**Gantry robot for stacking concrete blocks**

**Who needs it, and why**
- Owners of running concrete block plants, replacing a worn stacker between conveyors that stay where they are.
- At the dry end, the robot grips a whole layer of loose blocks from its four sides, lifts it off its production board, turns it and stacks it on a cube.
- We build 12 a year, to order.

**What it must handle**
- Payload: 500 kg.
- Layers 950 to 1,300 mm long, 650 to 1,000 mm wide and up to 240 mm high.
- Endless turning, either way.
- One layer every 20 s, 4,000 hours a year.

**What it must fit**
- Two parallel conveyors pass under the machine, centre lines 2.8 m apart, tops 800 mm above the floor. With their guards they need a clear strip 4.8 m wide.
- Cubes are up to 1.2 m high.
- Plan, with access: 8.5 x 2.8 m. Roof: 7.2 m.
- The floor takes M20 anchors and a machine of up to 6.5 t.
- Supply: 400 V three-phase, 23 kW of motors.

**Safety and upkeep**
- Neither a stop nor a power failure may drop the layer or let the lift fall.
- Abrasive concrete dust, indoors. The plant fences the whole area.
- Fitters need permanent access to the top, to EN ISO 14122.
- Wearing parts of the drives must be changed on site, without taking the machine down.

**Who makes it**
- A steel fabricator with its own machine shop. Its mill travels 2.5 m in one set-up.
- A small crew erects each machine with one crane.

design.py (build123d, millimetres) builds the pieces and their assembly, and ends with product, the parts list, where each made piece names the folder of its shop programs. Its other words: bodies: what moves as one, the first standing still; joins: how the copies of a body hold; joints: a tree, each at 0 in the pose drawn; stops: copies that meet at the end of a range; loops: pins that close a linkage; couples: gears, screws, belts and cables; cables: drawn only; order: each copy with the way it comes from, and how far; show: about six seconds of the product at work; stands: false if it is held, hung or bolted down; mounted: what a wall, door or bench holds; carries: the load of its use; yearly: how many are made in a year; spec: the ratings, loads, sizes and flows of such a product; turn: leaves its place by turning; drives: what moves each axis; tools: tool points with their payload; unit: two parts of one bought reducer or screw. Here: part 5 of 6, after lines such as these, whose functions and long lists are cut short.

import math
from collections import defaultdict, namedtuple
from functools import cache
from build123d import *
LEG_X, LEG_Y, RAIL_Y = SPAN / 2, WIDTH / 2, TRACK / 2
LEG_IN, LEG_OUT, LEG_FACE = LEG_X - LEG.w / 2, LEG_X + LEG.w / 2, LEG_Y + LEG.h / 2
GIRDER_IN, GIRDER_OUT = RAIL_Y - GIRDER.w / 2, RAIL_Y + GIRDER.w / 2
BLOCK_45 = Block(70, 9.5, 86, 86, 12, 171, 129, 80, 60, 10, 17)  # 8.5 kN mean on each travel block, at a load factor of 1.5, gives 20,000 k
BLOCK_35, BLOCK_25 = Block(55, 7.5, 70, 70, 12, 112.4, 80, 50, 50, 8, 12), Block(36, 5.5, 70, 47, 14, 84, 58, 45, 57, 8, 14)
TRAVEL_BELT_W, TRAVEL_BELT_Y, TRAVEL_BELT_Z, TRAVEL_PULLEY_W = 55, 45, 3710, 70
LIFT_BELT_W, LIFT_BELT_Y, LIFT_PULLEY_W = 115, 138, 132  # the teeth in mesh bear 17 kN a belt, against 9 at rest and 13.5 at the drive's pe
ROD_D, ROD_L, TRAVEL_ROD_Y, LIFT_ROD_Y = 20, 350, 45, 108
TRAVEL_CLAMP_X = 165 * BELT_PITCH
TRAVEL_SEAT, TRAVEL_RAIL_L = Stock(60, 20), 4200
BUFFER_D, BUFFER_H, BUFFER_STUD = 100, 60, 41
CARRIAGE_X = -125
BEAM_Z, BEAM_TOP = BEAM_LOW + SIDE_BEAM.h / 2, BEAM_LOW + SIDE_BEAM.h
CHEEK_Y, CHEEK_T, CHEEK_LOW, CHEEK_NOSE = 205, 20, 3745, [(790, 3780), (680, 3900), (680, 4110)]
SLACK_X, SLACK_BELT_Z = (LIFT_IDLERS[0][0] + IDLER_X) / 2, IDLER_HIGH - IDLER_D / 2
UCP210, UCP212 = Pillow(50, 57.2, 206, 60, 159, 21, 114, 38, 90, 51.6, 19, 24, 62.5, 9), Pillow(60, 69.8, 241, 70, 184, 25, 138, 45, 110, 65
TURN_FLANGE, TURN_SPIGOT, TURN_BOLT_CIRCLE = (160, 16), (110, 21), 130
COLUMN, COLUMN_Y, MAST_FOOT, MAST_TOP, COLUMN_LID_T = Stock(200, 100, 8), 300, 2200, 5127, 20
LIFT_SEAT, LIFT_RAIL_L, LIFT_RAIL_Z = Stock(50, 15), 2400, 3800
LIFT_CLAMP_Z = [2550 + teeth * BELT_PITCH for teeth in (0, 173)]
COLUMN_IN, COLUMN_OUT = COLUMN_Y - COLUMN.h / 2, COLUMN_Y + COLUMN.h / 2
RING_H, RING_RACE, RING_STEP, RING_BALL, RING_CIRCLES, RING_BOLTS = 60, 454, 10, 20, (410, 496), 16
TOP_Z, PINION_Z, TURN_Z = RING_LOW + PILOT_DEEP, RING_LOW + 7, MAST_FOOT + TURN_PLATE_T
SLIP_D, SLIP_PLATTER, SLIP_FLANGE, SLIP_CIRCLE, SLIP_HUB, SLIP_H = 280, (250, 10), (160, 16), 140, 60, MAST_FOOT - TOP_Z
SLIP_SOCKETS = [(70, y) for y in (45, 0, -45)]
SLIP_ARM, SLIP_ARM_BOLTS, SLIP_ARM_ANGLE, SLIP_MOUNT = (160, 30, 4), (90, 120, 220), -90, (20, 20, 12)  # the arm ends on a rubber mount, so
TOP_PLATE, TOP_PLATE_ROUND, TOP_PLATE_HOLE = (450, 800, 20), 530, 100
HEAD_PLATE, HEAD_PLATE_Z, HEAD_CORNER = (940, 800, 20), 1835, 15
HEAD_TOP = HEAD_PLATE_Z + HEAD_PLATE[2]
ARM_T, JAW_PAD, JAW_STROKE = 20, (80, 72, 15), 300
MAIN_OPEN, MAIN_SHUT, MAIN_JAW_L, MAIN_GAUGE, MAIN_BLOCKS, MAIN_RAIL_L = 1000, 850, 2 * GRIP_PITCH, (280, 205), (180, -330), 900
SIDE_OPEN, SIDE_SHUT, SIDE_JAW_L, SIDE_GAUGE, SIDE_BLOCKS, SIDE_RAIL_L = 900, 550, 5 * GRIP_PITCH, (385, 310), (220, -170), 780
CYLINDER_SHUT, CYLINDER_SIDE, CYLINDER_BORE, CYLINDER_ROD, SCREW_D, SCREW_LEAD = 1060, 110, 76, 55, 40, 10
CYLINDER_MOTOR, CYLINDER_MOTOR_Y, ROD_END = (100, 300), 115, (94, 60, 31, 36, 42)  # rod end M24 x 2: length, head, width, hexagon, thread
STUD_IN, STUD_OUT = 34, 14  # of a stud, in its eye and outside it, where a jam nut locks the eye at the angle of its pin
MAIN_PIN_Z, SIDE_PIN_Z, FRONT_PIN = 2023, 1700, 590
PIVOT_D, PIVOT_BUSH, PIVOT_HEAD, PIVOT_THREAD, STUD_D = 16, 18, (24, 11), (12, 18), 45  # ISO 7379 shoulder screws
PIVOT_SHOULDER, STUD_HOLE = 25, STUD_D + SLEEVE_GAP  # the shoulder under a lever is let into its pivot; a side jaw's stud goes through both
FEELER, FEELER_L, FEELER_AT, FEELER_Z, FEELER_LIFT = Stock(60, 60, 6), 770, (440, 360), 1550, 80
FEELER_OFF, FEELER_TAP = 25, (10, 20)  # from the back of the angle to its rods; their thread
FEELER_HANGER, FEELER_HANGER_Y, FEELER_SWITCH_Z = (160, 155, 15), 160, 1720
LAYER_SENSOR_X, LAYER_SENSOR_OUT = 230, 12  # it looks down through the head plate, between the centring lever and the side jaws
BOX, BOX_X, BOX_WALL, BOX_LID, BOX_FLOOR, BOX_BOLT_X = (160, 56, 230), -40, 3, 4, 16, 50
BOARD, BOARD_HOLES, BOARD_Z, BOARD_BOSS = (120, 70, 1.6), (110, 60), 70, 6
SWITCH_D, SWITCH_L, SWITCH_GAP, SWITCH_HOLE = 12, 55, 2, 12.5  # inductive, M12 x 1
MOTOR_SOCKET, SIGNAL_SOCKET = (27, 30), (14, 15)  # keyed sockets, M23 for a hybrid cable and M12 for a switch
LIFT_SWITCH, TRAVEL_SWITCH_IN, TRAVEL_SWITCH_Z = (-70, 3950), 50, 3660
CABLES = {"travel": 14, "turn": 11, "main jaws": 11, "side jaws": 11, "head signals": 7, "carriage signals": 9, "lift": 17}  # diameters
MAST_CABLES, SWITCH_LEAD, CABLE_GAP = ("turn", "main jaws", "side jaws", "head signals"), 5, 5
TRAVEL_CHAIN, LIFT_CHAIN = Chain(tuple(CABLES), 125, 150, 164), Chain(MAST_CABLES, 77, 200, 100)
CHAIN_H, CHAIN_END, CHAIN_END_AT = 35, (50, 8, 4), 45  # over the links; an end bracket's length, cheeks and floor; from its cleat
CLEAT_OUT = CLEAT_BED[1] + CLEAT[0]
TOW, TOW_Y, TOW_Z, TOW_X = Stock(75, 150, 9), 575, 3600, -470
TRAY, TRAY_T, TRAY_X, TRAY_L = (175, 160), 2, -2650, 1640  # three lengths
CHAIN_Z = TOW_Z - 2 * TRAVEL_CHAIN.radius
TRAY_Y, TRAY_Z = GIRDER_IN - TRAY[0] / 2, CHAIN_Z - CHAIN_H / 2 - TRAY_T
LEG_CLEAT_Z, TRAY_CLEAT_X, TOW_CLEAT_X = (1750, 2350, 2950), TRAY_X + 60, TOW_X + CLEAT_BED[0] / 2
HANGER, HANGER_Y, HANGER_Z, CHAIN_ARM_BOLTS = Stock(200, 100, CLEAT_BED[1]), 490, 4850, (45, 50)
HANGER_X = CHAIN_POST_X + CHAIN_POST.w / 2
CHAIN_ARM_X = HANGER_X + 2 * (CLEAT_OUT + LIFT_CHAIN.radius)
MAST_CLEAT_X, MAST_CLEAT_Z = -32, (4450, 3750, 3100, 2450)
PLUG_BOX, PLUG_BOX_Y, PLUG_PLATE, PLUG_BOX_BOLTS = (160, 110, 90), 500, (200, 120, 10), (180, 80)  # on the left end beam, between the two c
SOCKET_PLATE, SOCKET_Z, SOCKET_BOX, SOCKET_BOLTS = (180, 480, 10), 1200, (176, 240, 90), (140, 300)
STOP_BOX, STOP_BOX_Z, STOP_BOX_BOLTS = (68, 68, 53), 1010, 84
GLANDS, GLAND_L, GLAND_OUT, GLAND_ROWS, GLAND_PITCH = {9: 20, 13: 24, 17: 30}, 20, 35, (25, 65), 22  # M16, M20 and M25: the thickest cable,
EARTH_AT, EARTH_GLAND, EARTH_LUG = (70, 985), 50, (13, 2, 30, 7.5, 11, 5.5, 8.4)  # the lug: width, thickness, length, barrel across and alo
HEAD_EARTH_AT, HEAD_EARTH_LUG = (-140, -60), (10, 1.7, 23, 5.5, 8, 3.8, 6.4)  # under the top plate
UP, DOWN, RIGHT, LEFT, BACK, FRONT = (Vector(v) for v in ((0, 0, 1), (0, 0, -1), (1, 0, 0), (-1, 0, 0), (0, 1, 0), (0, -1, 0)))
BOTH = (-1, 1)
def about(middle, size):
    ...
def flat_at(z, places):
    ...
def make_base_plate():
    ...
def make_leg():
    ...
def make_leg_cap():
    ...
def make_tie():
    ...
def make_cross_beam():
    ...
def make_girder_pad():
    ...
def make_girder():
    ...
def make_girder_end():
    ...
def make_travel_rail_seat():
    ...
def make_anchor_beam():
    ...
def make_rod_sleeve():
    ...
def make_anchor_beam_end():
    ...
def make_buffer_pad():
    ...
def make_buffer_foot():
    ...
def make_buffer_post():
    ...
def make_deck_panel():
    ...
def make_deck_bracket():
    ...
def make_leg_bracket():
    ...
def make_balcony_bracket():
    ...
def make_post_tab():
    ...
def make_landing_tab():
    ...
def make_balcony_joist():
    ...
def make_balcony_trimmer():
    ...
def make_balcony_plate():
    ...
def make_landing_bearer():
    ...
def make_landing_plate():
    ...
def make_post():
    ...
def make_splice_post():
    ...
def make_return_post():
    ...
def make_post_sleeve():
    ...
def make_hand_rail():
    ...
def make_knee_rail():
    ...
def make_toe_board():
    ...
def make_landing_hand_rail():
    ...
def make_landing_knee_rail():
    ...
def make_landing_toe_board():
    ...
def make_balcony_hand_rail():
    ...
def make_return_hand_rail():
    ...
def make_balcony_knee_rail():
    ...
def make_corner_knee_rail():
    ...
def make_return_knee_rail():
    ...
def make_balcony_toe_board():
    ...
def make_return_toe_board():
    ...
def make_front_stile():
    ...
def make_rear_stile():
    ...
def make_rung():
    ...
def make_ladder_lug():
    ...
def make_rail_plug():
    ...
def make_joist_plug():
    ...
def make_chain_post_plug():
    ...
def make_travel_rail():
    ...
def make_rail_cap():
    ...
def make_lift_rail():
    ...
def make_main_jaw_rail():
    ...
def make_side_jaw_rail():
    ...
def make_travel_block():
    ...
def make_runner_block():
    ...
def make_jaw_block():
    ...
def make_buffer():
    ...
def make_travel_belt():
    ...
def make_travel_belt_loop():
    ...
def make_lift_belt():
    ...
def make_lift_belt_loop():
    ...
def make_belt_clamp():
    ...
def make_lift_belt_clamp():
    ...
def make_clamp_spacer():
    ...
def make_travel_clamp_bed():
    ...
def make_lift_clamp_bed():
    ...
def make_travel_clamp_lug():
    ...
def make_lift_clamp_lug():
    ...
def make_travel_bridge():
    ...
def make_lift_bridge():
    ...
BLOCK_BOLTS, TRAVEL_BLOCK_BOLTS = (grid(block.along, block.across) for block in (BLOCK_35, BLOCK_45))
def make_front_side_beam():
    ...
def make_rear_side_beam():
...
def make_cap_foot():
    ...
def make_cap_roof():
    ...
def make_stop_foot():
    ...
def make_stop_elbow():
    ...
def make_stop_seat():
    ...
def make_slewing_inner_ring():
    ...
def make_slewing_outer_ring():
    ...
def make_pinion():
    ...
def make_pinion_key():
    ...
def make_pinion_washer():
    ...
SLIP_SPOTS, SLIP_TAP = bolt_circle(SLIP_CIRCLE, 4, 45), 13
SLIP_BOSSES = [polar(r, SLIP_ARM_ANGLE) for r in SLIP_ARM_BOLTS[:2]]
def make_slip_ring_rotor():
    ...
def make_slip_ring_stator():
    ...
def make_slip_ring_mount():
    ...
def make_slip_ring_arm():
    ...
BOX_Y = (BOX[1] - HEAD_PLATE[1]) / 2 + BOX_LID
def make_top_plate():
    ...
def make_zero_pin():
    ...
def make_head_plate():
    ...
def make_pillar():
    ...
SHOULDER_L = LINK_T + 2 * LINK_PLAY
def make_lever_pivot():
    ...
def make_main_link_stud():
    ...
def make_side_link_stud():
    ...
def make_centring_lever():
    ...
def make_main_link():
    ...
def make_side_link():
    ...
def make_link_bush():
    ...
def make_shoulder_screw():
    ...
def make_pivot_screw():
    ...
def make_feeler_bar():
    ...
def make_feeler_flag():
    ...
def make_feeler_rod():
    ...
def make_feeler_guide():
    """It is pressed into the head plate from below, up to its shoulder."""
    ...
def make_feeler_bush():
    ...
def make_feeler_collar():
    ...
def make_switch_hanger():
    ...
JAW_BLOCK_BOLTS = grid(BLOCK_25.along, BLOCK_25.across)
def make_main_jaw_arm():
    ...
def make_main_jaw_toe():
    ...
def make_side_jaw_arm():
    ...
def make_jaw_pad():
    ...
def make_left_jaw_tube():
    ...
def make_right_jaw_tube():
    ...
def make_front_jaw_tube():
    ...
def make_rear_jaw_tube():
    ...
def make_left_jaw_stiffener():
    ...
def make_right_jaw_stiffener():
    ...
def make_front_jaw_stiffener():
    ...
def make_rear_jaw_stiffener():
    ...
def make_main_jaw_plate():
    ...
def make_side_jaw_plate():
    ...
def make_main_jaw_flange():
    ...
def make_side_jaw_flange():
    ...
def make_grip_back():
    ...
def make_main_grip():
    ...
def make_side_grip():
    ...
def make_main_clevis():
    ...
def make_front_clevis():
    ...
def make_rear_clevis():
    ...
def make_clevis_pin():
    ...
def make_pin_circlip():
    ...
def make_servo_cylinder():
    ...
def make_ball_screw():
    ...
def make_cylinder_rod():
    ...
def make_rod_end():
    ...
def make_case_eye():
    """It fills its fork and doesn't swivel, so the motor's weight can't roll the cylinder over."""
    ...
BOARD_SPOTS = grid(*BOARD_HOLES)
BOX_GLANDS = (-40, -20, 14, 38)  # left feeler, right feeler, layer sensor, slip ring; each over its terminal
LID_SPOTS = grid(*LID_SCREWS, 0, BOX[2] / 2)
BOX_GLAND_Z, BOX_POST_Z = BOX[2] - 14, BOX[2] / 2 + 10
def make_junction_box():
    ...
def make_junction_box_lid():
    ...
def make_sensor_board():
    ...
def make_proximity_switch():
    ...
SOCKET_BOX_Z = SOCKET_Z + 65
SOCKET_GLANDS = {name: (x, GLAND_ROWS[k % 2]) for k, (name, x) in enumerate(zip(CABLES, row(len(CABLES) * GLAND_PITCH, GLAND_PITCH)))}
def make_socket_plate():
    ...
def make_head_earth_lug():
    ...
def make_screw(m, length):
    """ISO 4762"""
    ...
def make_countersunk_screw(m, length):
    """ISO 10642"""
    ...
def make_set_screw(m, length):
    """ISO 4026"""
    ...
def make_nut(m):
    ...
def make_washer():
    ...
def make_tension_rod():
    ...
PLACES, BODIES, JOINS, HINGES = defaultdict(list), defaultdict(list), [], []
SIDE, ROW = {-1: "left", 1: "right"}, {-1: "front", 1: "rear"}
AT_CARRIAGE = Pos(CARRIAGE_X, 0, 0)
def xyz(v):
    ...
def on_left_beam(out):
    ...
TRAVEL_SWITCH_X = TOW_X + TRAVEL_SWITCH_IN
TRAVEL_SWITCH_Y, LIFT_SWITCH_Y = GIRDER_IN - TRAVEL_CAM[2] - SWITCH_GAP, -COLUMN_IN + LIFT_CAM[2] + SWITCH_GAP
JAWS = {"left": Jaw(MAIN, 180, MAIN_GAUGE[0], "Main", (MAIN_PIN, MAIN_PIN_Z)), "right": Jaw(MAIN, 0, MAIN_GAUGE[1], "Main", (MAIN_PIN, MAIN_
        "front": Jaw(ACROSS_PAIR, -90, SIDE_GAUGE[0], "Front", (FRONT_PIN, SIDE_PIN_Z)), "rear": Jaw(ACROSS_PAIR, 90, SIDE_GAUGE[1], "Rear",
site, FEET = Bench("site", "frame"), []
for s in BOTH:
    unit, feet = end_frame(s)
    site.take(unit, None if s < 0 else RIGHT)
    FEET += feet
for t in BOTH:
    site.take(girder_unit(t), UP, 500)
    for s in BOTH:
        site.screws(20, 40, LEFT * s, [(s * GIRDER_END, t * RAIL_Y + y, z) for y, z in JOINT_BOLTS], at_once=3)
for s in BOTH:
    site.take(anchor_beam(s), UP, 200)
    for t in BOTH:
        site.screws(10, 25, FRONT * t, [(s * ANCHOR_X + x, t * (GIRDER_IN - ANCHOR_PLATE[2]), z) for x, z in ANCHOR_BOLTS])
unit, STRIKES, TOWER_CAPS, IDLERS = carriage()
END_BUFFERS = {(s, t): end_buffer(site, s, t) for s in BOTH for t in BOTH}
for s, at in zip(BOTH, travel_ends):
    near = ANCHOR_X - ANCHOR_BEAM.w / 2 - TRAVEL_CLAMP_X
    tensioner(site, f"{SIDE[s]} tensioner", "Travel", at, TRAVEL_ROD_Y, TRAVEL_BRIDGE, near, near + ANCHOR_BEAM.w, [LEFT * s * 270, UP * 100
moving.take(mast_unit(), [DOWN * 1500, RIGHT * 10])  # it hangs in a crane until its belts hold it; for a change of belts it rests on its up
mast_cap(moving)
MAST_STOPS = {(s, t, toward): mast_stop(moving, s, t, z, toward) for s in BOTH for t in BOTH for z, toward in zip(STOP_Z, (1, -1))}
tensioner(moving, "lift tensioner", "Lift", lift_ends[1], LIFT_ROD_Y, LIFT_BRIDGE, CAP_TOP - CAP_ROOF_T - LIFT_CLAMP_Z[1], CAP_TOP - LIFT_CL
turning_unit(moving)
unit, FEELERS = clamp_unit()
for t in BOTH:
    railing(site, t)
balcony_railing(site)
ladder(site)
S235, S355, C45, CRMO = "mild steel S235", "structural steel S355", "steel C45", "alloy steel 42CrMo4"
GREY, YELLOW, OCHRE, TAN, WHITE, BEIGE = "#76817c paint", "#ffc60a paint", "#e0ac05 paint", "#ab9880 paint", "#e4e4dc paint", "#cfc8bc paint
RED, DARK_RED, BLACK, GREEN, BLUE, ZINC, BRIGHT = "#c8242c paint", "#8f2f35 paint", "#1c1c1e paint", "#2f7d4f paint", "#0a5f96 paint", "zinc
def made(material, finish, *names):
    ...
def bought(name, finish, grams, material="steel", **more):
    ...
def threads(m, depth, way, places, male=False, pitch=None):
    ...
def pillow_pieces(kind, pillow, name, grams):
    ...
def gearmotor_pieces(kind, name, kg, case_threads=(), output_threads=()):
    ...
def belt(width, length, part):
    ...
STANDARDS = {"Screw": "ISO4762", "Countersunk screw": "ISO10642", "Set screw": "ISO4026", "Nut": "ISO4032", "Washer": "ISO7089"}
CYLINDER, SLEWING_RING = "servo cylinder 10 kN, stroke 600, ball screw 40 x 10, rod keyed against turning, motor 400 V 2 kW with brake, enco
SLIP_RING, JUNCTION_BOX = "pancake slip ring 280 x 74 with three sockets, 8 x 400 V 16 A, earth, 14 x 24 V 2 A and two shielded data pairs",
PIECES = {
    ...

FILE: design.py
    **made(S355, OCHRE, "Main jaw arm", "Main jaw toe", "Side jaw arm", "Jaw pad", "Main jaw plate", "Side jaw plate", "Main jaw flange", "Side jaw flange", "Main clevis", "Front clevis", "Rear clevis",
           "Main link stud", "Side link stud", *[f"{name.title()} jaw {piece}" for name in JAWS for piece in ("tube", "stiffener")]),
    **made("rubber", "#6b4a32 rubber", "Main grip", "Side grip"),
    **made("FR4", "green", "Sensor board"),
    **gearmotor_pieces("Travel", "servo gearmotor 400 V 5.5 kW with brake of 32 N m, encoder and thermal protector, parallel-shaft gearbox 28:1, hollow shaft 50", (45, 14, 7, 12, 12, 7, 3, 0.5)),
    **gearmotor_pieces("Lift", "servo gearmotor 400 V 11 kW with brake of 100 N m, encoder and thermal protector, bevel gearbox 36:1, hollow shaft 60", (48, 20, 8, 16, 20, 12, 6, 0.5)),
    **gearmotor_pieces("Turn", "servo gearmotor 400 V 2.2 kW with brake, encoder and thermal protector, parallel-shaft gearbox 33:1, flange 160", (12, 4, 1.5, 3, 3.5, 1.5, 0.8, 0.3),
                       threads(8, TURN_FLANGE[1], UP, flat_at(0, TURN_BOLTS)), threads(10, 26, UP, [(0, 0, TURN_SHAFT_END)])),
    "Servo cylinder": bought(CYLINDER, RED, 25000, threads=threads(24, STUD_OUT + STUD_IN, LEFT, [(ROD_END[0] + STUD_OUT, 0, 0)], True, 2)),
    "Ball screw": bought(CYLINDER, BRIGHT, 8000),
    "Cylinder rod": bought(CYLINDER, "chrome", 7500, threads=threads(24, STUD_OUT + STUD_IN, RIGHT, [(CYLINDER_SHUT - ROD_END[0] - STUD_OUT, 0, 0)], True, 2)),
    **{piece: bought(name, GREEN, grams, threads=threads(24, ROD_END[4], LEFT, [(ROD_END[0], 0, 0)], pitch=2))
       for piece, name, grams in (("Rod end", "rod end 25, female M24 x 2", 750), ("Case eye", "rigid cylinder eye 25, female M24 x 2", 900))},
    "Slewing inner ring": bought(SLEWING_RING, BRIGHT, 19000, threads=threads(12, 25, DOWN, flat_at(RING_H, RING_SPOTS[0]))),
    "Slewing outer ring": bought(SLEWING_RING, BRIGHT, 24500, threads=threads(12, 25, UP, flat_at(0, RING_SPOTS[1]))),
    "Slip ring rotor": bought(SLIP_RING, "aluminium", 2300, "aluminium", threads=threads(6, SLIP_TAP, UP, flat_at(0, SLIP_SPOTS))),
    "Slip ring stator": bought(SLIP_RING, "anodised aluminium", 3900, "aluminium", threads=threads(6, SLIP_TAP, DOWN, flat_at(SLIP_H + SLIP_MOUNT[1], SLIP_BOSSES))),
    "Slip ring mount": bought("rubber mount 20 x 20, stud M6 x 12 and bush M6", "black rubber", 18, "rubber",
                              threads=threads(6, SLIP_MOUNT[2], DOWN, [(0, 0, 0)], True) + threads(6, 8, DOWN, [(0, 0, SLIP_MOUNT[1])])),
    **{f"{name} rail": bought(f"profile rail {size}, {length} long", BRIGHT, round(grams * length))
       for name, size, length, grams in (("Travel", 45, TRAVEL_RAIL_L, 10.4), ("Lift", 35, LIFT_RAIL_L, 6.3), ("Main jaw", 25, MAIN_RAIL_L, 3.2), ("Side jaw", 25, SIDE_RAIL_L, 3.2))},
    "Rail cap": bought("plastic cap for the holes of a profile rail 45", "#9a9c98 plastic", 1.5, "acetal"),
    "Travel block": bought("long ball runner block 45 with wipers, 94.5 kN", DARK_RED, 3600, threads=threads(10, BLOCK_45.deep, DOWN, flat_at(BLOCK_45.h, TRAVEL_BLOCK_BOLTS))),
    "Runner block": bought("ball runner block 35 with wipers, 49.5 kN", DARK_RED, 1450, threads=threads(8, BLOCK_35.deep, DOWN, flat_at(BLOCK_35.h, BLOCK_BOLTS))),
    "Jaw block": bought("flanged ball runner block 25 with wipers, 26.5 kN", DARK_RED, 590, threads=threads(8, BLOCK_25.deep, DOWN, flat_at(BLOCK_25.h, JAW_BLOCK_BOLTS))),
    "Travel belt": belt(TRAVEL_BELT_W, 2 * TRAVEL_CLAMP_X, "straight run"), "Travel belt loop": belt(TRAVEL_BELT_W, 1700, "loop"),
    "Lift belt": belt(LIFT_BELT_W, LIFT_CLAMP_Z[1] - LIFT_CLAMP_Z[0], "straight run"), "Lift belt loop": belt(LIFT_BELT_W, 2200, "loop"),
    "Travel pulley": bought("toothed pulley HTD 56-14M-55, bored 50 with keyway", "#9a9c98 paint", 17000, C45),
    "Lift pulley": bought("toothed pulley HTD 56-14M-115, bored 60 with keyway", "#9a9c98 paint", 31000, C45),
    **pillow_pieces("Travel", UCP210, "cast pillow block UCP210, bore 50, with two set screws M10 x 1", (2020, 429, 351)),
    **pillow_pieces("Lift", UCP212, "cast pillow block UCP212, bore 60, with two set screws M10 x 1", (3200, 825, 675)),
    "Bearing outer ring": bought("ball bearing 6408-2RS, 40 x 110 x 27", BRIGHT, 980, "bearing steel 100Cr6"),
    "Bearing inner ring": bought("ball bearing 6408-2RS, 40 x 110 x 27", BRIGHT, 250, "bearing steel 100Cr6"),
    "Travel key": bought("parallel key DIN 6885 A 14 x 9 x 56", BRIGHT, 52), "Lift key": bought("parallel key DIN 6885 A 18 x 11 x 90", BRIGHT, 134),
    "Pinion key": bought("parallel key DIN 6885 A 10 x 8 x 45", BRIGHT, 27),
    "Axle circlip": bought("shaft circlip DIN 471 40 x 1.75, groove 37.5 x 1.85", "blackened spring steel", 6, "spring steel"),
    "Pin circlip": bought("shaft circlip DIN 471 25 x 1.2, groove 23.9 x 1.3", "blackened spring steel", 2, "spring steel"),
    "Link bush": bought("wrapped composite bush 16 x 18 x 15", "tin-plated steel", 6, "mild steel strip with sintered bronze and PTFE lining"),
    "Feeler bush": bought("wrapped composite bush 20 x 23 x 20", "tin-plated steel", 15, "mild steel strip with sintered bronze and PTFE lining"),
    **{piece: bought(f"shoulder screw ISO 7379 16 x {shoulder:g}, M12", "blackened steel", grams, threads=threads(12, PIVOT_THREAD[1], DOWN, [(0, 0, -shoulder)], True))
       for piece, shoulder, grams in (("Shoulder screw", SHOULDER_L, 75), ("Pivot screw", PIVOT_SHOULDER, 89))},
    "Locking pin": bought("ball lock pin 25 x 150, hardened stainless, 400 kN double shear", "stainless steel", 850, "stainless steel"),
    "Buffer": bought("rubber buffer 100 x 60 with stud M16 x 41", "black rubber", 800, "rubber", threads=threads(16, BUFFER_STUD, DOWN, [(0, 0, 0)], True)),
    "Rail plug": bought("ribbed plug for tube 45 x 45", "#ffc60a plastic", 10, "polyethylene"),
    "Joist plug": bought("ribbed plug for tube 35 x 35", "black plastic", 6, "polyethylene"),
    "Chain post plug": bought("ribbed plug for tube 120 x 60", "#76817c plastic", 40, "polyethylene"),
    **{piece: bought(name, "nickel", 30, "brass", threads=threads(12, SWITCH_L - 10, UP, [(0, 0, 0)], True, 1)) for piece, name in (
        ("Proximity switch", "inductive proximity switch M12 x 1, 24 V, PNP, range 4"), ("Limit switch", "inductive safety switch M12 x 1, 24 V, two channels, normally closed, range 4"),
        ("Layer sensor", "laser distance sensor M12 x 1, 24 V, IO-Link, range 50 to 1000"))},
    "Junction box": bought(JUNCTION_BOX, BLUE, 950, "aluminium", threads=threads(6, 16, BACK, [(0, -BOX[1] / 2, BOX_POST_Z)]) + threads(6, 12, UP, [(s * BOX_BOLT_X, 0, 0) for s in BOTH])
                           + threads(3, BOARD_BOSS + 1, BACK, [(x, BOX[1] / 2 - BOX_WALL - BOARD_BOSS, BOARD_Z + z) for x, z in BOARD_SPOTS])
                           + threads(4, 12, BACK, [(x, -BOX[1] / 2, z) for x, z in LID_SPOTS])),
    "Junction box lid": bought(JUNCTION_BOX, BLUE, 390, "aluminium"),
    "Connector box": bought("connector box 400 V 40 A with three keyed sockets, earth bar and nine glands, IP65", "#9a9c98 paint", 4500, "aluminium"),
    "Plug box": bought("plug box 400 V 16 A with nine keyed sockets M23 and four M12, IP65", TAN, 2200, "aluminium"),
    **{f"{kind} chain end": bought(f"energy chain, {chain.inner} x 25 inside, radius {chain.radius}, {length} long: its end bracket", "black plastic", grams, "PA6")
       for kind, chain, length, grams in (("Travel", TRAVEL_CHAIN, 4300, 65), ("Lift", LIFT_CHAIN, 1800, 55))},
    "Earth lug": bought("bare ring terminal 16 mm2, M8", "tin", 4.5, "copper"),
    "Head earth lug": bought("bare ring terminal 6 mm2, M6", "tin", 2.1, "copper"),
    "Stop button": bought("emergency stop station 24 V, two channels", "#c8242c plastic", 200, "PC"),
    **{name: {"bought": name.replace(kind, standard)} for kind, standard in STANDARDS.items() for name in PLACES if name.startswith(kind + " M")},
    "Switch nut": {"bought": "ISO4035 M12x1"}, "Jam nut": {"bought": "ISO4035 M24x2"}, "Zero pin": {"bought": "ISO2338 16x60"}, "Tension rod": {"bought": f"ROD M{ROD_D}x{ROD_L}"},
}

# ================================================================ joints
MAIN_RANGE, SIDE_RANGE = ([(shut - opening) / 2, (shut - opening) / 2 + JAW_STROKE] for opening, shut in ((MAIN_OPEN, MAIN_SHUT), (SIDE_OPEN, SIDE_SHUT)))
AXIS = lambda z: [CARRIAGE_X, 0, z]


def slide(name, on, moves, at, axis, limits, **more):
    return {"name": name, "type": "slide", "on": on, "moves": moves, "at": at, "axis": xyz(axis), "range": limits, **more}


def gearing(kind, output, ratios):
    name = kind.lower()
    return [{"follows": f"{name} lay shaft", "drive": output, "ratio": -ratios[1], "between": [f"{kind} lay shaft-1", f"{kind} output-1"], "unit": True},
            {"follows": f"{name} rotor", "drive": f"{name} lay shaft", "ratio": -ratios[0], "between": [f"{kind} rotor-1", f"{kind} lay shaft-1"], "unit": True}]


def belt_drive(kind, riding):
    name = kind.lower()
    return [*[{"follows": f"{name} idler {k}", "drive": name, "friction": True, "between": [IDLERS[f"{name} idler {k}"], f"{kind} belt-1"]} for k in riding],
            *[{"follows": f"{name} shaft", "drive": f"{name} idler 1", "belt": f"{kind} belt loop-{k}", "crossed": True, "between": [f"{kind} pulley-{k}", IDLERS[f"{name} idler 1"]]} for k in (1, 2)]]


# ================================================================ cables
CABLE_BEND, LOOP_X, LIFT_LOOP_Z = 3.2, 620, 4000  # in diameters, where a cable lies still; the far end of each chain's bend
CHAIN_START, STRAND = TRAY_Z + TRAY_T + CLEAT_OUT, CHAIN_H / 2
CABLE_OFF, MAST_OFF = cable_row(TRAVEL_CHAIN), cable_row(LIFT_CHAIN)
CABLE_Y = {name: TRAY_Y + off for name, off in CABLE_OFF.items()}
FIXED_LEG, MOVING_LEG, CHAIN_LINK = HANGER_X + CLEAT_OUT, CHAIN_ARM_X - CLEAT_OUT, CHAIN_END_AT + CHAIN_END[0] / 2
GLAND_Y, OVER_BEAM, BEHIND_MAST = LEG_FACE + SOCKET_PLATE[2], 4125, COLUMN_OUT + CLEAT_OUT


def cable(d, *legs, finish="black rubber"):
    """A cable round corners. Each leg is a body and the corners that go with it, x from the mast's axis unless it is the frame; a fourth number is a corner's radius."""
    bodies = [body for body, *corners in legs for _ in corners]
    radii = [at[3] if len(tuple(at)) > 3 else CABLE_BEND * d for _, *corners in legs for at in corners]
    spots = [Vector(*tuple(at)[:3]) + RIGHT * (CARRIAGE_X * (body != "frame")) for body, *corners in legs for at in corners]
    ways = [(b - a).normalized() for a, b in zip(spots, spots[1:])]
    through = [[bodies[0], xyz(spots[0]), xyz(ways[0])]]
    for body, spot, radius, before, after in zip(bodies[1:], spots[1:], radii[1:], ways, ways[1:]):
        lead = radius * math.tan(math.radians(before.get_angle(after)) / 2)
        through += [point for point in ([body, xyz(spot - before * lead), xyz(before)], [body, xyz(spot + after * lead), xyz(after)]) if point != through[-1]]
    return {"d": d, "finish": finish, "through": through + [[bodies[-1], xyz(spots[-1]), xyz(ways[-1])]]}


def down_to_the_tray(y, out=0):
    return (TRAY_CLEAT_X + 130, y, CHAIN_START - out), (TRAY_CLEAT_X + 400, y, CHAIN_Z - out)


def round_the_loop(y, out=0):
    return [(LOOP_X + out, y, z, TRAVEL_CHAIN.radius + out) for z in (CHAIN_Z - out, TOW_Z + out)]


def under_the_loop(y, out=0):
    return [(x, y, LIFT_LOOP_Z - out, LIFT_CHAIN.radius + out) for x in (FIXED_LEG - out, MOVING_LEG + out)]


def strands(chain, middle):
    return [(y, out) for y in about(middle, chain.inner + STRAND) for out in about(0, STRAND)]


def from_the_cabinet(name, corners):
    """Up the back of the rear left leg, along the tray, and through the travel chain to the carriage."""
    k, y, (along, out) = list(CABLES).index(name), CABLE_Y[name], SOCKET_GLANDS[name]
    x, behind, under, riser = -LEG_X - CABLE_OFF[name], LEG_FACE + CLEAT_OUT, 3040 + 21 * k, TRAY_X - 50
    start = [(-LEG_X - along, GLAND_Y + out, SOCKET_BOX_Z + SOCKET_BOX[1] / 2 + GLAND_L + up) for up in (0, 60)]
    start += [(x, behind, LEG_CLEAT_Z[0] - 60), (x, behind, under), (riser, behind, under), (riser, y, under), (riser, y, CHAIN_START)]
    return cable(CABLES[name], ("frame", *start, *down_to_the_tray(y)), ("carriage", *round_the_loop(y), *corners))


def at_the_plug_box(spot, socket):
    along, way, out = spot
    return (on_left_beam(PLUG_PLATE[2]) * Pos(along, way * (PLUG_BOX[1] / 2 + socket[1]), out)).position


def to_the_plug_box(name):
    x, y, z = at_the_plug_box(PLUGS_IN[name], MOTOR_SOCKET)
    return from_the_cabinet(name, [(x, CABLE_Y[name], TOW_Z), (x, CABLE_Y[name], TOW_Z + 90), (x, y, z - 50), (x, y, z)])


def down_the_mast(name, corners):
    """From the plug box up behind the chain post, through the lift chain, and down the back of the rear column."""
    k, y, down = MAST_CABLES.index(name), HANGER_Y + MAST_OFF[name], MAST_CLEAT_X - MAST_OFF[name]
    start, riser, top = at_the_plug_box(PLUGS_OUT[name], MOTOR_SOCKET), FIXED_LEG - 75, HANGER_Z + 65
    rise = [start, (start.X, start.Y, 4190), (riser, start.Y, 4190), (riser, start.Y, 4280), (riser, y, 4500), (riser, y, top), (FIXED_LEG, y, top)]
    fall = [(MOVING_LEG, y, top + 16 * k), (down, BEHIND_MAST, top + 16 * k), (down, BEHIND_MAST, leaves_column(name))]
    return cable(CABLES[name], ("carriage", *rise, *under_the_loop(y)), ("mast", *fall, *corners))


def leaves_column(name):
    return MAST_CLEAT_Z[-1] - 70 - 30 * MAST_CABLES.index(name)


def to_the_slip_ring(name, x, y):
    out, z = x + 60 + 15 * MAST_CABLES.index(name), leaves_column(name)
    return down_the_mast(name, [(out, BEHIND_MAST, z), (out, y, z), (x, y, z), (x, y, MAST_FOOT + MOTOR_SOCKET[1])])


def over_the_cheeks(name, y, corners):
    """A switch's lead from the plug box, along the left end beam and then along a cheek."""
    start, z = at_the_plug_box(SWITCH_PLUGS[name], SIGNAL_SOCKET), OVER_BEAM + 8 * list(SWITCH_PLUGS).index(name)
    x = corners[0][0]
    return cable(SWITCH_LEAD, ("carriage", start, (start.X, start.Y, z), (start.X, y, z), (x, y, z), (x, corners[0][1], z), *corners))


def plug_on(at, socket):
    return tuple((at * Pos(Vector(socket[0]) + socket[1] * MOTOR_SOCKET[1])).position - AT_CARRIAGE.position)


TRAVEL_PLUG, LIFT_PLUG, TURN_PLUG = (plug_on(PLACES[f"{kind} motor"][0], socket) for kind, socket in (("Travel", TRAVEL_SOCKET), ("Lift", LIFT_SOCKET), ("Turn", TURN_SOCKET)))

SIDE_PLUG, MAIN_PLUG = (Vector(plug_on(at, CYLINDER_SOCKET)) for at in PLACES["Servo cylinder"])
UNDER_TOP, TRAVEL_SWITCH_PLUG = TOP_Z - TOP_PLATE[2] - 16, at_the_plug_box(SWITCH_PLUGS["travel"], SIGNAL_SOCKET)
GLAND_Z, SWITCH_BACK = HEAD_TOP + BOX_GLAND_Z, FEELER_AT[0] + FEELER_OFF + SWITCH_GAP + SWITCH_L
GLAND_X = [BOX_X + x for x in BOX_GLANDS]


def into_the_box(x):
    y, z = BOX_Y + BOX[1] / 2 - BOX_WALL - BOARD_BOSS - BOARD[2] - 5, HEAD_TOP + BOARD_Z + BOARD[1] / 2
    return [(x, y - 18, GLAND_Z), (x, y - 18, z + 70), (x, y, z + 30), (x, y, z - 2)]


def out_of_the_box(x, y, z):
    """A sensor's lead, over the main jaws' arms and down beside the centring lever."""
    return [*into_the_box(x)[::-1], (x, y, GLAND_Z), (x, y, 2035), (215, y, 2035), (215, y, z)]


BOX_LOW, EARTH_END = SOCKET_BOX_Z - SOCKET_BOX[1] / 2 - GLAND_L, (-LEG_X - EARTH_AT[0], LEG_FACE + SOCKET_PLATE[2] + EARTH_LUG[3] / 2, EARTH_AT[1] + EARTH_LUG[2] - EARTH_LUG[0] / 2)
HEAD_EARTH_END = Vector(HEAD_EARTH_AT[0] + HEAD_EARTH_LUG[2] - HEAD_EARTH_LUG[0] / 2, HEAD_EARTH_AT[1], TOP_Z - TOP_PLATE[2] - HEAD_EARTH_LUG[3] / 2)
CABLE_RUNS = [
    cable(EARTH_LUG[3], ("frame", *[(-LEG_X - EARTH_GLAND, GLAND_Y + GLAND_OUT, BOX_LOW - down) for down in (0, 20)], Vector(EARTH_END) + UP * 35, EARTH_END), finish="green rubber"),
    cable(HEAD_EARTH_LUG[3], ("head", (-22, -10, TOP_Z), (-22, -10, UNDER_TOP), (-60, HEAD_EARTH_AT[1], UNDER_TOP), HEAD_EARTH_END + RIGHT * 15, HEAD_EARTH_END), finish="green rubber"),
    *[cable(STRAND, ("frame", (TRAY_CLEAT_X + CHAIN_LINK, y, CHAIN_START - out), *down_to_the_tray(y, out)),
            ("carriage", *round_the_loop(y, out), (TOW_CLEAT_X + CHAIN_LINK, y, TOW_Z + out)), finish="black plastic") for y, out in strands(TRAVEL_CHAIN, TRAY_Y)],
    *[cable(STRAND, ("carriage", (FIXED_LEG - out, y, HANGER_Z - CHAIN_LINK), *under_the_loop(y, out)),
            ("mast", (MOVING_LEG + out, y, HANGER_Z - CHAIN_LINK)), finish="black plastic") for y, out in strands(LIFT_CHAIN, HANGER_Y)],
    cable(CABLES["head signals"], ("frame", *[(-LEG_X, GLAND_Y + GLAND_OUT, z) for z in (BOX_LOW, STOP_BOX_Z + STOP_BOX[1] / 2 + GLAND_L)])),
    from_the_cabinet("lift", [*[(TOW_X - 170, y, z) for y, z in ((CABLE_Y["lift"], TOW_Z), (CABLE_Y["lift"], 3790), (GIRDER_IN, 3950), (GIRDER_IN, BEAM_TOP + 15))],
                              (900, GIRDER_IN, BEAM_TOP + 15), (LIFT_PLUG[0], GIRDER_IN, LIFT_PLUG[2]), LIFT_PLUG]),
    from_the_cabinet("travel", [(TOW_X - 160, CABLE_Y["travel"], TOW_Z), (TOW_X - 160, CABLE_Y["travel"], 3700), (TOW_X - 190, 340, 3770), (-800, 250, 3795), (*TRAVEL_PLUG[:2], 3795), TRAVEL_PLUG]),
    *[to_the_plug_box(name) for name in PLUGS_IN],
    down_the_mast("turn", [(330, BEHIND_MAST, leaves_column("turn")), (TURN_PLUG[0], 60, TURN_PLUG[2]), TURN_PLUG]),
    *[to_the_slip_ring(name, *at) for name, at in zip(MAST_CABLES[1:], SLIP_SOCKETS)],
    over_the_cheeks("lift", -CHEEK_Y, [(LIFT_SWITCH[0], -140, LIFT_SWITCH[1]), (LIFT_SWITCH[0], LIFT_SWITCH_Y + SWITCH_L, LIFT_SWITCH[1])]),
    *[over_the_cheeks(f"{ROW[t]} belt", t * (CHEEK_Y + CHEEK_T / 2), [(SLACK_X, t * LIFT_BELT_Y, SLACK_BELT_Z + SWITCH_GAP + SWITCH_L)]) for t in BOTH],
    cable(SWITCH_LEAD, ("carriage", TRAVEL_SWITCH_PLUG, *[(x, y, TRAVEL_SWITCH_Z) for x, y in ((TRAVEL_SWITCH_PLUG.X, TRAVEL_SWITCH_PLUG.Y), (TRAVEL_SWITCH_PLUG.X, 400), (TRAVEL_SWITCH_X, 400),
                                                                                               (TRAVEL_SWITCH_X, TRAVEL_SWITCH_Y - SWITCH_L))])),
    cable(CABLES["main jaws"], ("head", (18, 18, TOP_Z), (18, 18, UNDER_TOP), (130, 150, UNDER_TOP), (130, 150, 1985)),
          ("left jaw", MAIN_PLUG + RIGHT * 40, MAIN_PLUG)),
    cable(CABLES["side jaws"], ("head", (-18, 18, TOP_Z), (-18, 18, UNDER_TOP), (-185, 180, UNDER_TOP), (-205, 180, 1960), (-225, 110, 1900), (-225, 110, 1790), (-225, 270, SIDE_PIN_Z)),
          ("front jaw", SIDE_PLUG + BACK * 50, SIDE_PLUG)),
    cable(CABLES["head signals"], ("head", (0, -25, TOP_Z), (0, -25, UNDER_TOP), (0, -100, UNDER_TOP), (GLAND_X[3], -170, GLAND_Z), *into_the_box(GLAND_X[3]))),
    *[cable(SWITCH_LEAD, ("head", *out_of_the_box(x, y, z), (s * 420, s * FEELER_HANGER_Y, z), (s * (SWITCH_BACK + 25), s * FEELER_HANGER_Y, z),
                          (s * (SWITCH_BACK + 25), s * FEELER_HANGER_Y, FEELER_SWITCH_Z), (s * SWITCH_BACK, s * FEELER_HANGER_Y, FEELER_SWITCH_Z)))
      for s, x, y, z in zip(BOTH, GLAND_X, (-135, -120), (HEAD_TOP + 5, HEAD_TOP + 12))],
    cable(SWITCH_LEAD, ("head", *out_of_the_box(GLAND_X[2], -105, HEAD_TOP + 45), *[(LAYER_SENSOR_X, 0, z) for z in (HEAD_TOP + 45, HEAD_PLATE_Z - LAYER_SENSOR_OUT + SWITCH_L)])),
]


if __name__ == "__main__":
    assembly = Compound(children=[
        *[at * make_cross_beam() for at in PLACES["Cross beam"]],  # Cross beam
        *[at * make_leg() for at in PLACES["Leg"]],  # Leg
        *[at * make_base_plate() for at in PLACES["Base plate"]],  # Base plate
        *[at * make_leg_cap() for at in PLACES["Leg cap"]],  # Leg cap
        *[at * make_girder_pad() for at in PLACES["Girder pad"]],  # Girder pad
        *[at * make_leg_bracket() for at in PLACES["Leg bracket"]],  # Leg bracket
        *[at * make_post_tab() for at in PLACES["Post tab"]],  # Post tab
        *[at * make_tie() for at in PLACES["Tie"]],  # Tie
        *[at * make_balcony_bracket() for at in PLACES["Balcony bracket"]],  # Balcony bracket
        *[at * make_balcony_joist() for at in PLACES["Balcony joist"]],  # Balcony joist
        *[at * make_balcony_trimmer() for at in PLACES["Balcony trimmer"]],  # Balcony trimmer
        *[at * make_balcony_plate() for at in PLACES["Balcony plate"]],  # Balcony plate
        *[at * make_socket_plate() for at in PLACES["Socket plate"]],  # Socket plate
        *[at * make_cleat_bed() for at in PLACES["Cleat bed"]],  # Cleat bed
        *[at * make_joist_plug() for at in PLACES["Joist plug"]],  # Joist plug
        *[at * make_landing_bearer() for at in PLACES["Landing bearer"]],  # Landing bearer
        *[at * make_landing_tab() for at in PLACES["Landing tab"]],  # Landing tab
        *[at * make_ladder_lug() for at in PLACES["Ladder lug"]],  # Ladder lug
        *[at * make_girder() for at in PLACES["Girder"]],  # Girder
        *[at * make_girder_end() for at in PLACES["Girder end"]],  # Girder end
        *[at * make_travel_rail_seat() for at in PLACES["Travel rail seat"]],  # Travel rail seat
        *[at * make_buffer_pad() for at in PLACES["Buffer pad"]],  # Buffer pad
        *[at * make_deck_bracket() for at in PLACES["Deck bracket"]],  # Deck bracket
        *[at * make_deck_panel() for at in PLACES["Deck panel"]],  # Deck panel
        *[at * make_screw(20, 40) for at in PLACES["Screw M20x40"]],  # Screw M20x40
        *[at * make_cable_tray() for at in PLACES["Cable tray"]],  # Cable tray
        *[at * make_chain_bed() for at in PLACES["Chain bed"]],  # Chain bed
        *[at * make_travel_cam() for at in PLACES["Travel cam"]],  # Travel cam
        *[at * make_travel_chain_end() for at in PLACES["Travel chain end"]],  # Travel chain end
        *[at * make_screw(6, 12) for at in PLACES["Screw M6x12"]],  # Screw M6x12
        *[at * make_cable_cleat() for at in PLACES["Cable cleat"]],  # Cable cleat
        *[at * make_screw(6, 50) for at in PLACES["Screw M6x50"]],  # Screw M6x50
        *[at * make_anchor_beam() for at in PLACES["Anchor beam"]],  # Anchor beam
        *[at * make_anchor_beam_end() for at in PLACES["Anchor beam end"]],  # Anchor beam end
        *[at * make_rod_sleeve() for at in PLACES["Rod sleeve"]],  # Rod sleeve
        *[at * make_screw(10, 25) for at in PLACES["Screw M10x25"]],  # Screw M10x25
        *[at * make_travel_rail() for at in PLACES["Travel rail"]],  # Travel rail
        *[at * make_screw(12, 35) for at in PLACES["Screw M12x35"]],  # Screw M12x35
        *[at * make_rail_cap() for at in PLACES["Rail cap"]],  # Rail cap
        *[at * make_travel_block() for at in PLACES["Travel block"]],  # Travel block
        *[at * make_front_side_beam() for at in PLACES["Front side beam"]],  # Front side beam
        *[at * make_end_beam() for at in PLACES["End beam"]],  # End beam
        *[at * make_rear_side_beam() for at in PLACES["Rear side beam"]],  # Rear side beam
        *[at * make_front_cheek() for at in PLACES["Front cheek"]],  # Front cheek
        *[at * make_rear_cheek() for at in PLACES["Rear cheek"]],  # Rear cheek
        *[at * make_slack_switch_bar() for at in PLACES["Slack switch bar"]],  # Slack switch bar
        *[at * make_strike_plate() for at in PLACES["Strike plate"]],  # Strike plate
        *[at * make_block_pad() for at in PLACES["Block pad"]],  # Block pad
        *[at * make_lifting_lug() for at in PLACES["Lifting lug"]],  # Lifting lug
        *[at * make_gusset() for at in PLACES["Gusset"]],  # Gusset
        *[at * make_tower_web() for at in PLACES["Tower web"]],  # Tower web
        *[at * make_tower_face() for at in PLACES["Tower face"]],  # Tower face
        *[at * make_tower_cap() for at in PLACES["Tower cap"]],  # Tower cap
        *[at * make_travel_pedestal() for at in PLACES["Travel pedestal"]],  # Travel pedestal
        *[at * make_travel_gearbox_pad() for at in PLACES["Travel gearbox pad"]],  # Travel gearbox pad
        *[at * make_lift_pedestal() for at in PLACES["Lift pedestal"]],  # Lift pedestal
        *[at * make_lift_gearbox_bed() for at in PLACES["Lift gearbox bed"]],  # Lift gearbox bed
        *[at * make_lift_gearbox_pad() for at in PLACES["Lift gearbox pad"]],  # Lift gearbox pad
        *[at * make_bed_rib() for at in PLACES["Bed rib"]],  # Bed rib
        *[at * make_chain_post() for at in PLACES["Chain post"]],  # Chain post
        *[at * make_cable_hanger() for at in PLACES["Cable hanger"]],  # Cable hanger
        *[at * make_plug_plate() for at in PLACES["Plug plate"]],  # Plug plate
        *[at * make_tow_arm() for at in PLACES["Tow arm"]],  # Tow arm
        *[at * make_lift_chain_end() for at in PLACES["Lift chain end"]],  # Lift chain end
        *[at * make_mast_cleat() for at in PLACES["Mast cleat"]],  # Mast cleat
        *[at * make_chain_post_plug() for at in PLACES["Chain post plug"]],  # Chain post plug
        *[at * make_plug_box() for at in PLACES["Plug box"]],  # Plug box
        *[at * make_locking_pin() for at in PLACES["Locking pin"]],  # Locking pin
        *[at * make_proximity_switch() for at in PLACES["Limit switch"]],  # Limit switch
        *[at * make_nut(12) for at in PLACES["Switch nut"]],  # Switch nut
        *[at * make_proximity_switch() for at in PLACES["Proximity switch"]],  # Proximity switch
        *[at * make_idler() for at in PLACES["Idler"]],  # Idler
        *[at * make_bearing_outer_ring() for at in PLACES["Bearing outer ring"]],  # Bearing outer ring
        *[at * make_bearing_inner_ring() for at in PLACES["Bearing inner ring"]],  # Bearing inner ring
        *[at * make_idler_axle() for at in PLACES["Idler axle"]],  # Idler axle
        *[at * make_axle_circlip() for at in PLACES["Axle circlip"]],  # Axle circlip
        *[at * make_axle_cap() for at in PLACES["Axle cap"]],  # Axle cap
        *[at * make_screw(10, 50) for at in PLACES["Screw M10x50"]],  # Screw M10x50
        *[at * make_runner_shim() for at in PLACES["Runner shim"]],  # Runner shim
        *[at * make_runner_block() for at in PLACES["Runner block"]],  # Runner block
        *[at * make_screw(8, 30) for at in PLACES["Screw M8x30"]],  # Screw M8x30
        *[at * make_travel_shaft() for at in PLACES["Travel shaft"]],  # Travel shaft
        *[at * make_travel_key() for at in PLACES["Travel key"]],  # Travel key
        *[at * make_travel_pulley() for at in PLACES["Travel pulley"]],  # Travel pulley
        *[at * make_travel_sleeve() for at in PLACES["Travel sleeve"]],  # Travel sleeve
        *[at * make_travel_pillow_block() for at in PLACES["Travel pillow block"]],  # Travel pillow block
        *[at * make_travel_pillow_outer_ring() for at in PLACES["Travel pillow outer ring"]],  # Travel pillow outer ring
        *[at * make_travel_pillow_inner_ring() for at in PLACES["Travel pillow inner ring"]],  # Travel pillow inner ring
        *[at * make_travel_pillow_grub_screw() for at in PLACES["Travel pillow grub screw"]],  # Travel pillow grub screw
        *[at * make_travel_gearbox() for at in PLACES["Travel gearbox"]],  # Travel gearbox
        *[at * make_travel_output() for at in PLACES["Travel output"]],  # Travel output
        *[at * make_travel_lay_shaft() for at in PLACES["Travel lay shaft"]],  # Travel lay shaft
        *[at * make_travel_rotor() for at in PLACES["Travel rotor"]],  # Travel rotor
        *[at * make_travel_motor() for at in PLACES["Travel motor"]],  # Travel motor
        *[at * make_travel_stator() for at in PLACES["Travel stator"]],  # Travel stator
        *[at * make_travel_brake() for at in PLACES["Travel brake"]],  # Travel brake
        *[at * make_travel_encoder() for at in PLACES["Travel encoder"]],  # Travel encoder
        *[at * make_shaft_washer() for at in PLACES["Shaft washer"]],  # Shaft washer
        *[at * make_screw(16, 35) for at in PLACES["Screw M16x35"]],  # Screw M16x35
        *[at * make_washer() for at in PLACES["Washer M16"]],  # Washer M16
        *[at * make_screw(16, 50) for at in PLACES["Screw M16x50"]],  # Screw M16x50
        *[at * make_lift_shaft() for at in PLACES["Lift shaft"]],  # Lift shaft
        *[at * make_lift_key() for at in PLACES["Lift key"]],  # Lift key
        *[at * make_lift_pulley() for at in PLACES["Lift pulley"]],  # Lift pulley
        *[at * make_lift_sleeve() for at in PLACES["Lift sleeve"]],  # Lift sleeve
        *[at * make_lift_pillow_block() for at in PLACES["Lift pillow block"]],  # Lift pillow block
        *[at * make_lift_pillow_outer_ring() for at in PLACES["Lift pillow outer ring"]],  # Lift pillow outer ring
        *[at * make_lift_pillow_inner_ring() for at in PLACES["Lift pillow inner ring"]],  # Lift pillow inner ring
        *[at * make_lift_pillow_grub_screw() for at in PLACES["Lift pillow grub screw"]],  # Lift pillow grub screw
        *[at * make_lift_gearbox() for at in PLACES["Lift gearbox"]],  # Lift gearbox
        *[at * make_lift_output() for at in PLACES["Lift output"]],  # Lift output
        *[at * make_lift_lay_shaft() for at in PLACES["Lift lay shaft"]],  # Lift lay shaft
        *[at * make_lift_rotor() for at in PLACES["Lift rotor"]],  # Lift rotor
        *[at * make_lift_motor() for at in PLACES["Lift motor"]],  # Lift motor
        *[at * make_lift_stator() for at in PLACES["Lift stator"]],  # Lift stator
        *[at * make_lift_brake() for at in PLACES["Lift brake"]],  # Lift brake
        *[at * make_lift_encoder() for at in PLACES["Lift encoder"]],  # Lift encoder
        *[at * make_screw(16, 40) for at in PLACES["Screw M16x40"]],  # Screw M16x40
        *[at * make_screw(10, 40) for at in PLACES["Screw M10x40"]],  # Screw M10x40
        *[at * make_buffer_foot() for at in PLACES["Buffer foot"]],  # Buffer foot
        *[at * make_buffer_post() for at in PLACES["Buffer post"]],  # Buffer post
        *[at * make_buffer() for at in PLACES["Buffer"]],  # Buffer
        *[at * make_travel_clamp_bed() for at in PLACES["Travel clamp bed"]],  # Travel clamp bed
        *[at * make_travel_clamp_lug() for at in PLACES["Travel clamp lug"]],  # Travel clamp lug
        *[at * make_tension_rod() for at in PLACES["Tension rod"]],  # Tension rod
        *[at * make_nut(20) for at in PLACES["Nut M20"]],  # Nut M20
        *[at * make_travel_bridge() for at in PLACES["Travel bridge"]],  # Travel bridge
        *[at * make_travel_belt() for at in PLACES["Travel belt"]],  # Travel belt
        *[at * make_travel_belt_loop() for at in PLACES["Travel belt loop"]],  # Travel belt loop
        *[at * make_clamp_spacer() for at in PLACES["Clamp spacer"]],  # Clamp spacer
        *[at * make_belt_clamp() for at in PLACES["Belt clamp"]],  # Belt clamp
        *[at * make_foot_disc() for at in PLACES["Foot disc"]],  # Foot disc
        *[at * make_front_column() for at in PLACES["Front column"]],  # Front column
        *[at * make_column_lid() for at in PLACES["Column lid"]],  # Column lid
        *[at * make_lift_rail_seat() for at in PLACES["Lift rail seat"]],  # Lift rail seat
        *[at * make_rear_column() for at in PLACES["Rear column"]],  # Rear column
        *[at * make_foot_anchor() for at in PLACES["Foot anchor"]],  # Foot anchor
        *[at * make_lift_cam() for at in PLACES["Lift cam"]],  # Lift cam
        *[at * make_lock_sleeve() for at in PLACES["Lock sleeve"]],  # Lock sleeve
        *[at * make_mast_cleat_bed() for at in PLACES["Mast cleat bed"]],  # Mast cleat bed
        *[at * make_lift_rail() for at in PLACES["Lift rail"]],  # Lift rail
        *[at * make_cap_roof() for at in PLACES["Cap roof"]],  # Cap roof
        *[at * make_cap_side() for at in PLACES["Cap side"]],  # Cap side
        *[at * make_cap_foot() for at in PLACES["Cap foot"]],  # Cap foot
        *[at * make_chain_arm() for at in PLACES["Chain arm"]],  # Chain arm
        *[at * make_screw(8, 20) for at in PLACES["Screw M8x20"]],  # Screw M8x20
        *[at * make_stop_foot() for at in PLACES["Stop foot"]],  # Stop foot
        *[at * make_stop_elbow() for at in PLACES["Stop elbow"]],  # Stop elbow
        *[at * make_stop_seat() for at in PLACES["Stop seat"]],  # Stop seat
        *[at * make_screw(8, 25) for at in PLACES["Screw M8x25"]],  # Screw M8x25
        *[at * make_lift_clamp_bed() for at in PLACES["Lift clamp bed"]],  # Lift clamp bed
        *[at * make_lift_clamp_lug() for at in PLACES["Lift clamp lug"]],  # Lift clamp lug
        *[at * make_lift_bridge() for at in PLACES["Lift bridge"]],  # Lift bridge
        *[at * make_lift_belt() for at in PLACES["Lift belt"]],  # Lift belt
        *[at * make_lift_belt_loop() for at in PLACES["Lift belt loop"]],  # Lift belt loop
        *[at * make_lift_belt_clamp() for at in PLACES["Lift belt clamp"]],  # Lift belt clamp
        *[at * make_slewing_inner_ring() for at in PLACES["Slewing inner ring"]],  # Slewing inner ring
        *[at * make_slewing_outer_ring() for at in PLACES["Slewing outer ring"]],  # Slewing outer ring
        *[at * make_turn_gearbox() for at in PLACES["Turn gearbox"]],  # Turn gearbox
        *[at * make_turn_output() for at in PLACES["Turn output"]],  # Turn output
        *[at * make_turn_lay_shaft() for at in PLACES["Turn lay shaft"]],  # Turn lay shaft
        *[at * make_turn_rotor() for at in PLACES["Turn rotor"]],  # Turn rotor
        *[at * make_turn_motor() for at in PLACES["Turn motor"]],  # Turn motor
        *[at * make_turn_stator() for at in PLACES["Turn stator"]],  # Turn stator
        *[at * make_turn_brake() for at in PLACES["Turn brake"]],  # Turn brake
        *[at * make_turn_encoder() for at in PLACES["Turn encoder"]],  # Turn encoder
        *[at * make_turn_drive_plate() for at in PLACES["Turn drive plate"]],  # Turn drive plate
        *[at * make_countersunk_screw(8, 30) for at in PLACES["Countersunk screw M8x30"]],  # Countersunk screw M8x30
        *[at * make_pinion_key() for at in PLACES["Pinion key"]],  # Pinion key
        *[at * make_pinion() for at in PLACES["Pinion"]],  # Pinion
        *[at * make_pinion_washer() for at in PLACES["Pinion washer"]],  # Pinion washer
        *[at * make_countersunk_screw(10, 30) for at in PLACES["Countersunk screw M10x30"]],  # Countersunk screw M10x30
        *[at * make_screw(10, 30) for at in PLACES["Screw M10x30"]],  # Screw M10x30
        *[at * make_top_plate() for at in PLACES["Top plate"]],  # Top plate
        *[at * make_zero_pin() for at in PLACES["Zero pin"]],  # Zero pin
        *[at * make_slip_ring_rotor() for at in PLACES["Slip ring rotor"]],  # Slip ring rotor
        *[at * make_slip_ring_stator() for at in PLACES["Slip ring stator"]],  # Slip ring stator
        *[at * make_screw(6, 30) for at in PLACES["Screw M6x30"]],  # Screw M6x30
        *[at * make_head_earth_lug() for at in PLACES["Head earth lug"]],  # Head earth lug
        *[at * make_slip_ring_mount() for at in PLACES["Slip ring mount"]],  # Slip ring mount
        *[at * make_slip_ring_arm() for at in PLACES["Slip ring arm"]],  # Slip ring arm
        *[at * make_screw(6, 10) for at in PLACES["Screw M6x10"]],  # Screw M6x10
        *[at * make_head_plate() for at in PLACES["Head plate"]],  # Head plate
        *[at * make_lever_pivot() for at in PLACES["Lever pivot"]],  # Lever pivot
        *[at * make_switch_hanger() for at in PLACES["Switch hanger"]],  # Switch hanger
        *[at * make_main_jaw_rail() for at in PLACES["Main jaw rail"]],  # Main jaw rail
        *[at * make_screw(6, 25) for at in PLACES["Screw M6x25"]],  # Screw M6x25
        *[at * make_side_jaw_rail() for at in PLACES["Side jaw rail"]],  # Side jaw rail
        *[at * make_proximity_switch() for at in PLACES["Layer sensor"]],  # Layer sensor
        *[at * make_feeler_guide() for at in PLACES["Feeler guide"]],  # Feeler guide
        *[at * make_feeler_bush() for at in PLACES["Feeler bush"]],  # Feeler bush
        *[at * make_pillar() for at in PLACES["Pillar"]],  # Pillar
        *[at * make_screw(16, 45) for at in PLACES["Screw M16x45"]],  # Screw M16x45
        *[at * make_junction_box() for at in PLACES["Junction box"]],  # Junction box
        *[at * make_sensor_board() for at in PLACES["Sensor board"]],  # Sensor board
        *[at * make_screw(3, 8) for at in PLACES["Screw M3x8"]],  # Screw M3x8
        *[at * make_junction_box_lid() for at in PLACES["Junction box lid"]],  # Junction box lid
        *[at * make_screw(6, 16) for at in PLACES["Screw M6x16"]],  # Screw M6x16
        *[at * make_screw(4, 12) for at in PLACES["Screw M4x12"]],  # Screw M4x12
        *[at * make_jaw_block() for at in PLACES["Jaw block"]],  # Jaw block
        *[at * make_centring_lever() for at in PLACES["Centring lever"]],  # Centring lever
        *[at * make_link_bush() for at in PLACES["Link bush"]],  # Link bush
        *[at * make_side_link() for at in PLACES["Side link"]],  # Side link
        *[at * make_shoulder_screw() for at in PLACES["Shoulder screw"]],  # Shoulder screw
        *[at * make_pivot_screw() for at in PLACES["Pivot screw"]],  # Pivot screw
        *[at * make_servo_cylinder() for at in PLACES["Servo cylinder"]],  # Servo cylinder
        *[at * make_ball_screw() for at in PLACES["Ball screw"]],  # Ball screw
        *[at * make_cylinder_rod() for at in PLACES["Cylinder rod"]],  # Cylinder rod
        *[at * make_nut(24) for at in PLACES["Jam nut"]],  # Jam nut
        *[at * make_case_eye() for at in PLACES["Case eye"]],  # Case eye
        *[at * make_rod_end() for at in PLACES["Rod end"]],  # Rod end
        *[at * make_front_jaw_tube() for at in PLACES["Front jaw tube"]],  # Front jaw tube
        *[at * make_side_jaw_arm() for at in PLACES["Side jaw arm"]],  # Side jaw arm
        *[at * make_side_jaw_flange() for at in PLACES["Side jaw flange"]],  # Side jaw flange
        *[at * make_side_jaw_plate() for at in PLACES["Side jaw plate"]],  # Side jaw plate
        *[at * make_front_jaw_stiffener() for at in PLACES["Front jaw stiffener"]],  # Front jaw stiffener
        *[at * make_jaw_pad() for at in PLACES["Jaw pad"]],  # Jaw pad
        *[at * make_front_clevis() for at in PLACES["Front clevis"]],  # Front clevis
        *[at * make_side_link_stud() for at in PLACES["Side link stud"]],  # Side link stud
        *[at * make_grip_back() for at in PLACES["Grip back"]],  # Grip back
        *[at * make_side_grip() for at in PLACES["Side grip"]],  # Side grip
        *[at * make_screw(8, 16) for at in PLACES["Screw M8x16"]],  # Screw M8x16
        *[at * make_rear_jaw_tube() for at in PLACES["Rear jaw tube"]],  # Rear jaw tube
        *[at * make_rear_jaw_stiffener() for at in PLACES["Rear jaw stiffener"]],  # Rear jaw stiffener
        *[at * make_rear_clevis() for at in PLACES["Rear clevis"]],  # Rear clevis
        *[at * make_clevis_pin() for at in PLACES["Clevis pin"]],  # Clevis pin
        *[at * make_pin_circlip() for at in PLACES["Pin circlip"]],  # Pin circlip
        *[at * make_set_screw(6, 16) for at in PLACES["Set screw M6x16"]],  # Set screw M6x16
        *[at * make_left_jaw_tube() for at in PLACES["Left jaw tube"]],  # Left jaw tube
        *[at * make_main_jaw_arm() for at in PLACES["Main jaw arm"]],  # Main jaw arm
        *[at * make_main_jaw_toe() for at in PLACES["Main jaw toe"]],  # Main jaw toe
        *[at * make_main_jaw_flange() for at in PLACES["Main jaw flange"]],  # Main jaw flange
        *[at * make_main_jaw_plate() for at in PLACES["Main jaw plate"]],  # Main jaw plate
        *[at * make_left_jaw_stiffener() for at in PLACES["Left jaw stiffener"]],  # Left jaw stiffener
        *[at * make_main_clevis() for at in PLACES["Main clevis"]],  # Main clevis
        *[at * make_main_link_stud() for at in PLACES["Main link stud"]],  # Main link stud
        *[at * make_main_grip() for at in PLACES["Main grip"]],  # Main grip
        *[at * make_right_jaw_tube() for at in PLACES["Right jaw tube"]],  # Right jaw tube
        *[at * make_right_jaw_stiffener() for at in PLACES["Right jaw stiffener"]],  # Right jaw stiffener
        *[at * make_main_link() for at in PLACES["Main link"]],  # Main link
        *[at * make_feeler_bar() for at in PLACES["Feeler bar"]],  # Feeler bar
        *[at * make_feeler_flag() for at in PLACES["Feeler flag"]],  # Feeler flag
        *[at * make_feeler_rod() for at in PLACES["Feeler rod"]],  # Feeler rod
        *[at * make_screw(10, 20) for at in PLACES["Screw M10x20"]],  # Screw M10x20
        *[at * make_feeler_collar() for at in PLACES["Feeler collar"]],  # Feeler collar
        *[at * make_set_screw(6, 12) for at in PLACES["Set screw M6x12"]],  # Set screw M6x12
        *[at * make_landing_plate() for at in PLACES["Landing plate"]],  # Landing plate
        *[at * make_hand_rail() for at in PLACES["Hand rail"]],  # Hand rail
        *[at * make_splice_post() for at in PLACES["Splice post"]],  # Splice post
        *[at * make_post() for at in PLACES["Post"]],  # Post
        *[at * make_post_sleeve() for at in PLACES["Post sleeve"]],  # Post sleeve
        *[at * make_knee_rail() for at in PLACES["Knee rail"]],  # Knee rail
        *[at * make_toe_board() for at in PLACES["Toe board"]],  # Toe board
        *[at * make_rail_plug() for at in PLACES["Rail plug"]],  # Rail plug
        *[at * make_screw(10, 80) for at in PLACES["Screw M10x80"]],  # Screw M10x80
        *[at * make_nut(10) for at in PLACES["Nut M10"]],  # Nut M10
        *[at * make_landing_hand_rail() for at in PLACES["Landing hand rail"]],  # Landing hand rail
        *[at * make_landing_knee_rail() for at in PLACES["Landing knee rail"]],  # Landing knee rail
        *[at * make_landing_toe_board() for at in PLACES["Landing toe board"]],  # Landing toe board
        *[at * make_balcony_hand_rail() for at in PLACES["Balcony hand rail"]],  # Balcony hand rail
        *[at * make_balcony_knee_rail() for at in PLACES["Balcony knee rail"]],  # Balcony knee rail
        *[at * make_balcony_toe_board() for at in PLACES["Balcony toe board"]],  # Balcony toe board
        *[at * make_return_hand_rail() for at in PLACES["Return hand rail"]],  # Return hand rail
        *[at * make_return_post() for at in PLACES["Return post"]],  # Return post
        *[at * make_corner_knee_rail() for at in PLACES["Corner knee rail"]],  # Corner knee rail
        *[at * make_return_knee_rail() for at in PLACES["Return knee rail"]],  # Return knee rail
        *[at * make_return_toe_board() for at in PLACES["Return toe board"]],  # Return toe board
        *[at * make_screw(10, 100) for at in PLACES["Screw M10x100"]],  # Screw M10x100
        *[at * make_front_stile() for at in PLACES["Front stile"]],  # Front stile
        *[at * make_rung() for at in PLACES["Rung"]],  # Rung
        *[at * make_rear_stile() for at in PLACES["Rear stile"]],  # Rear stile
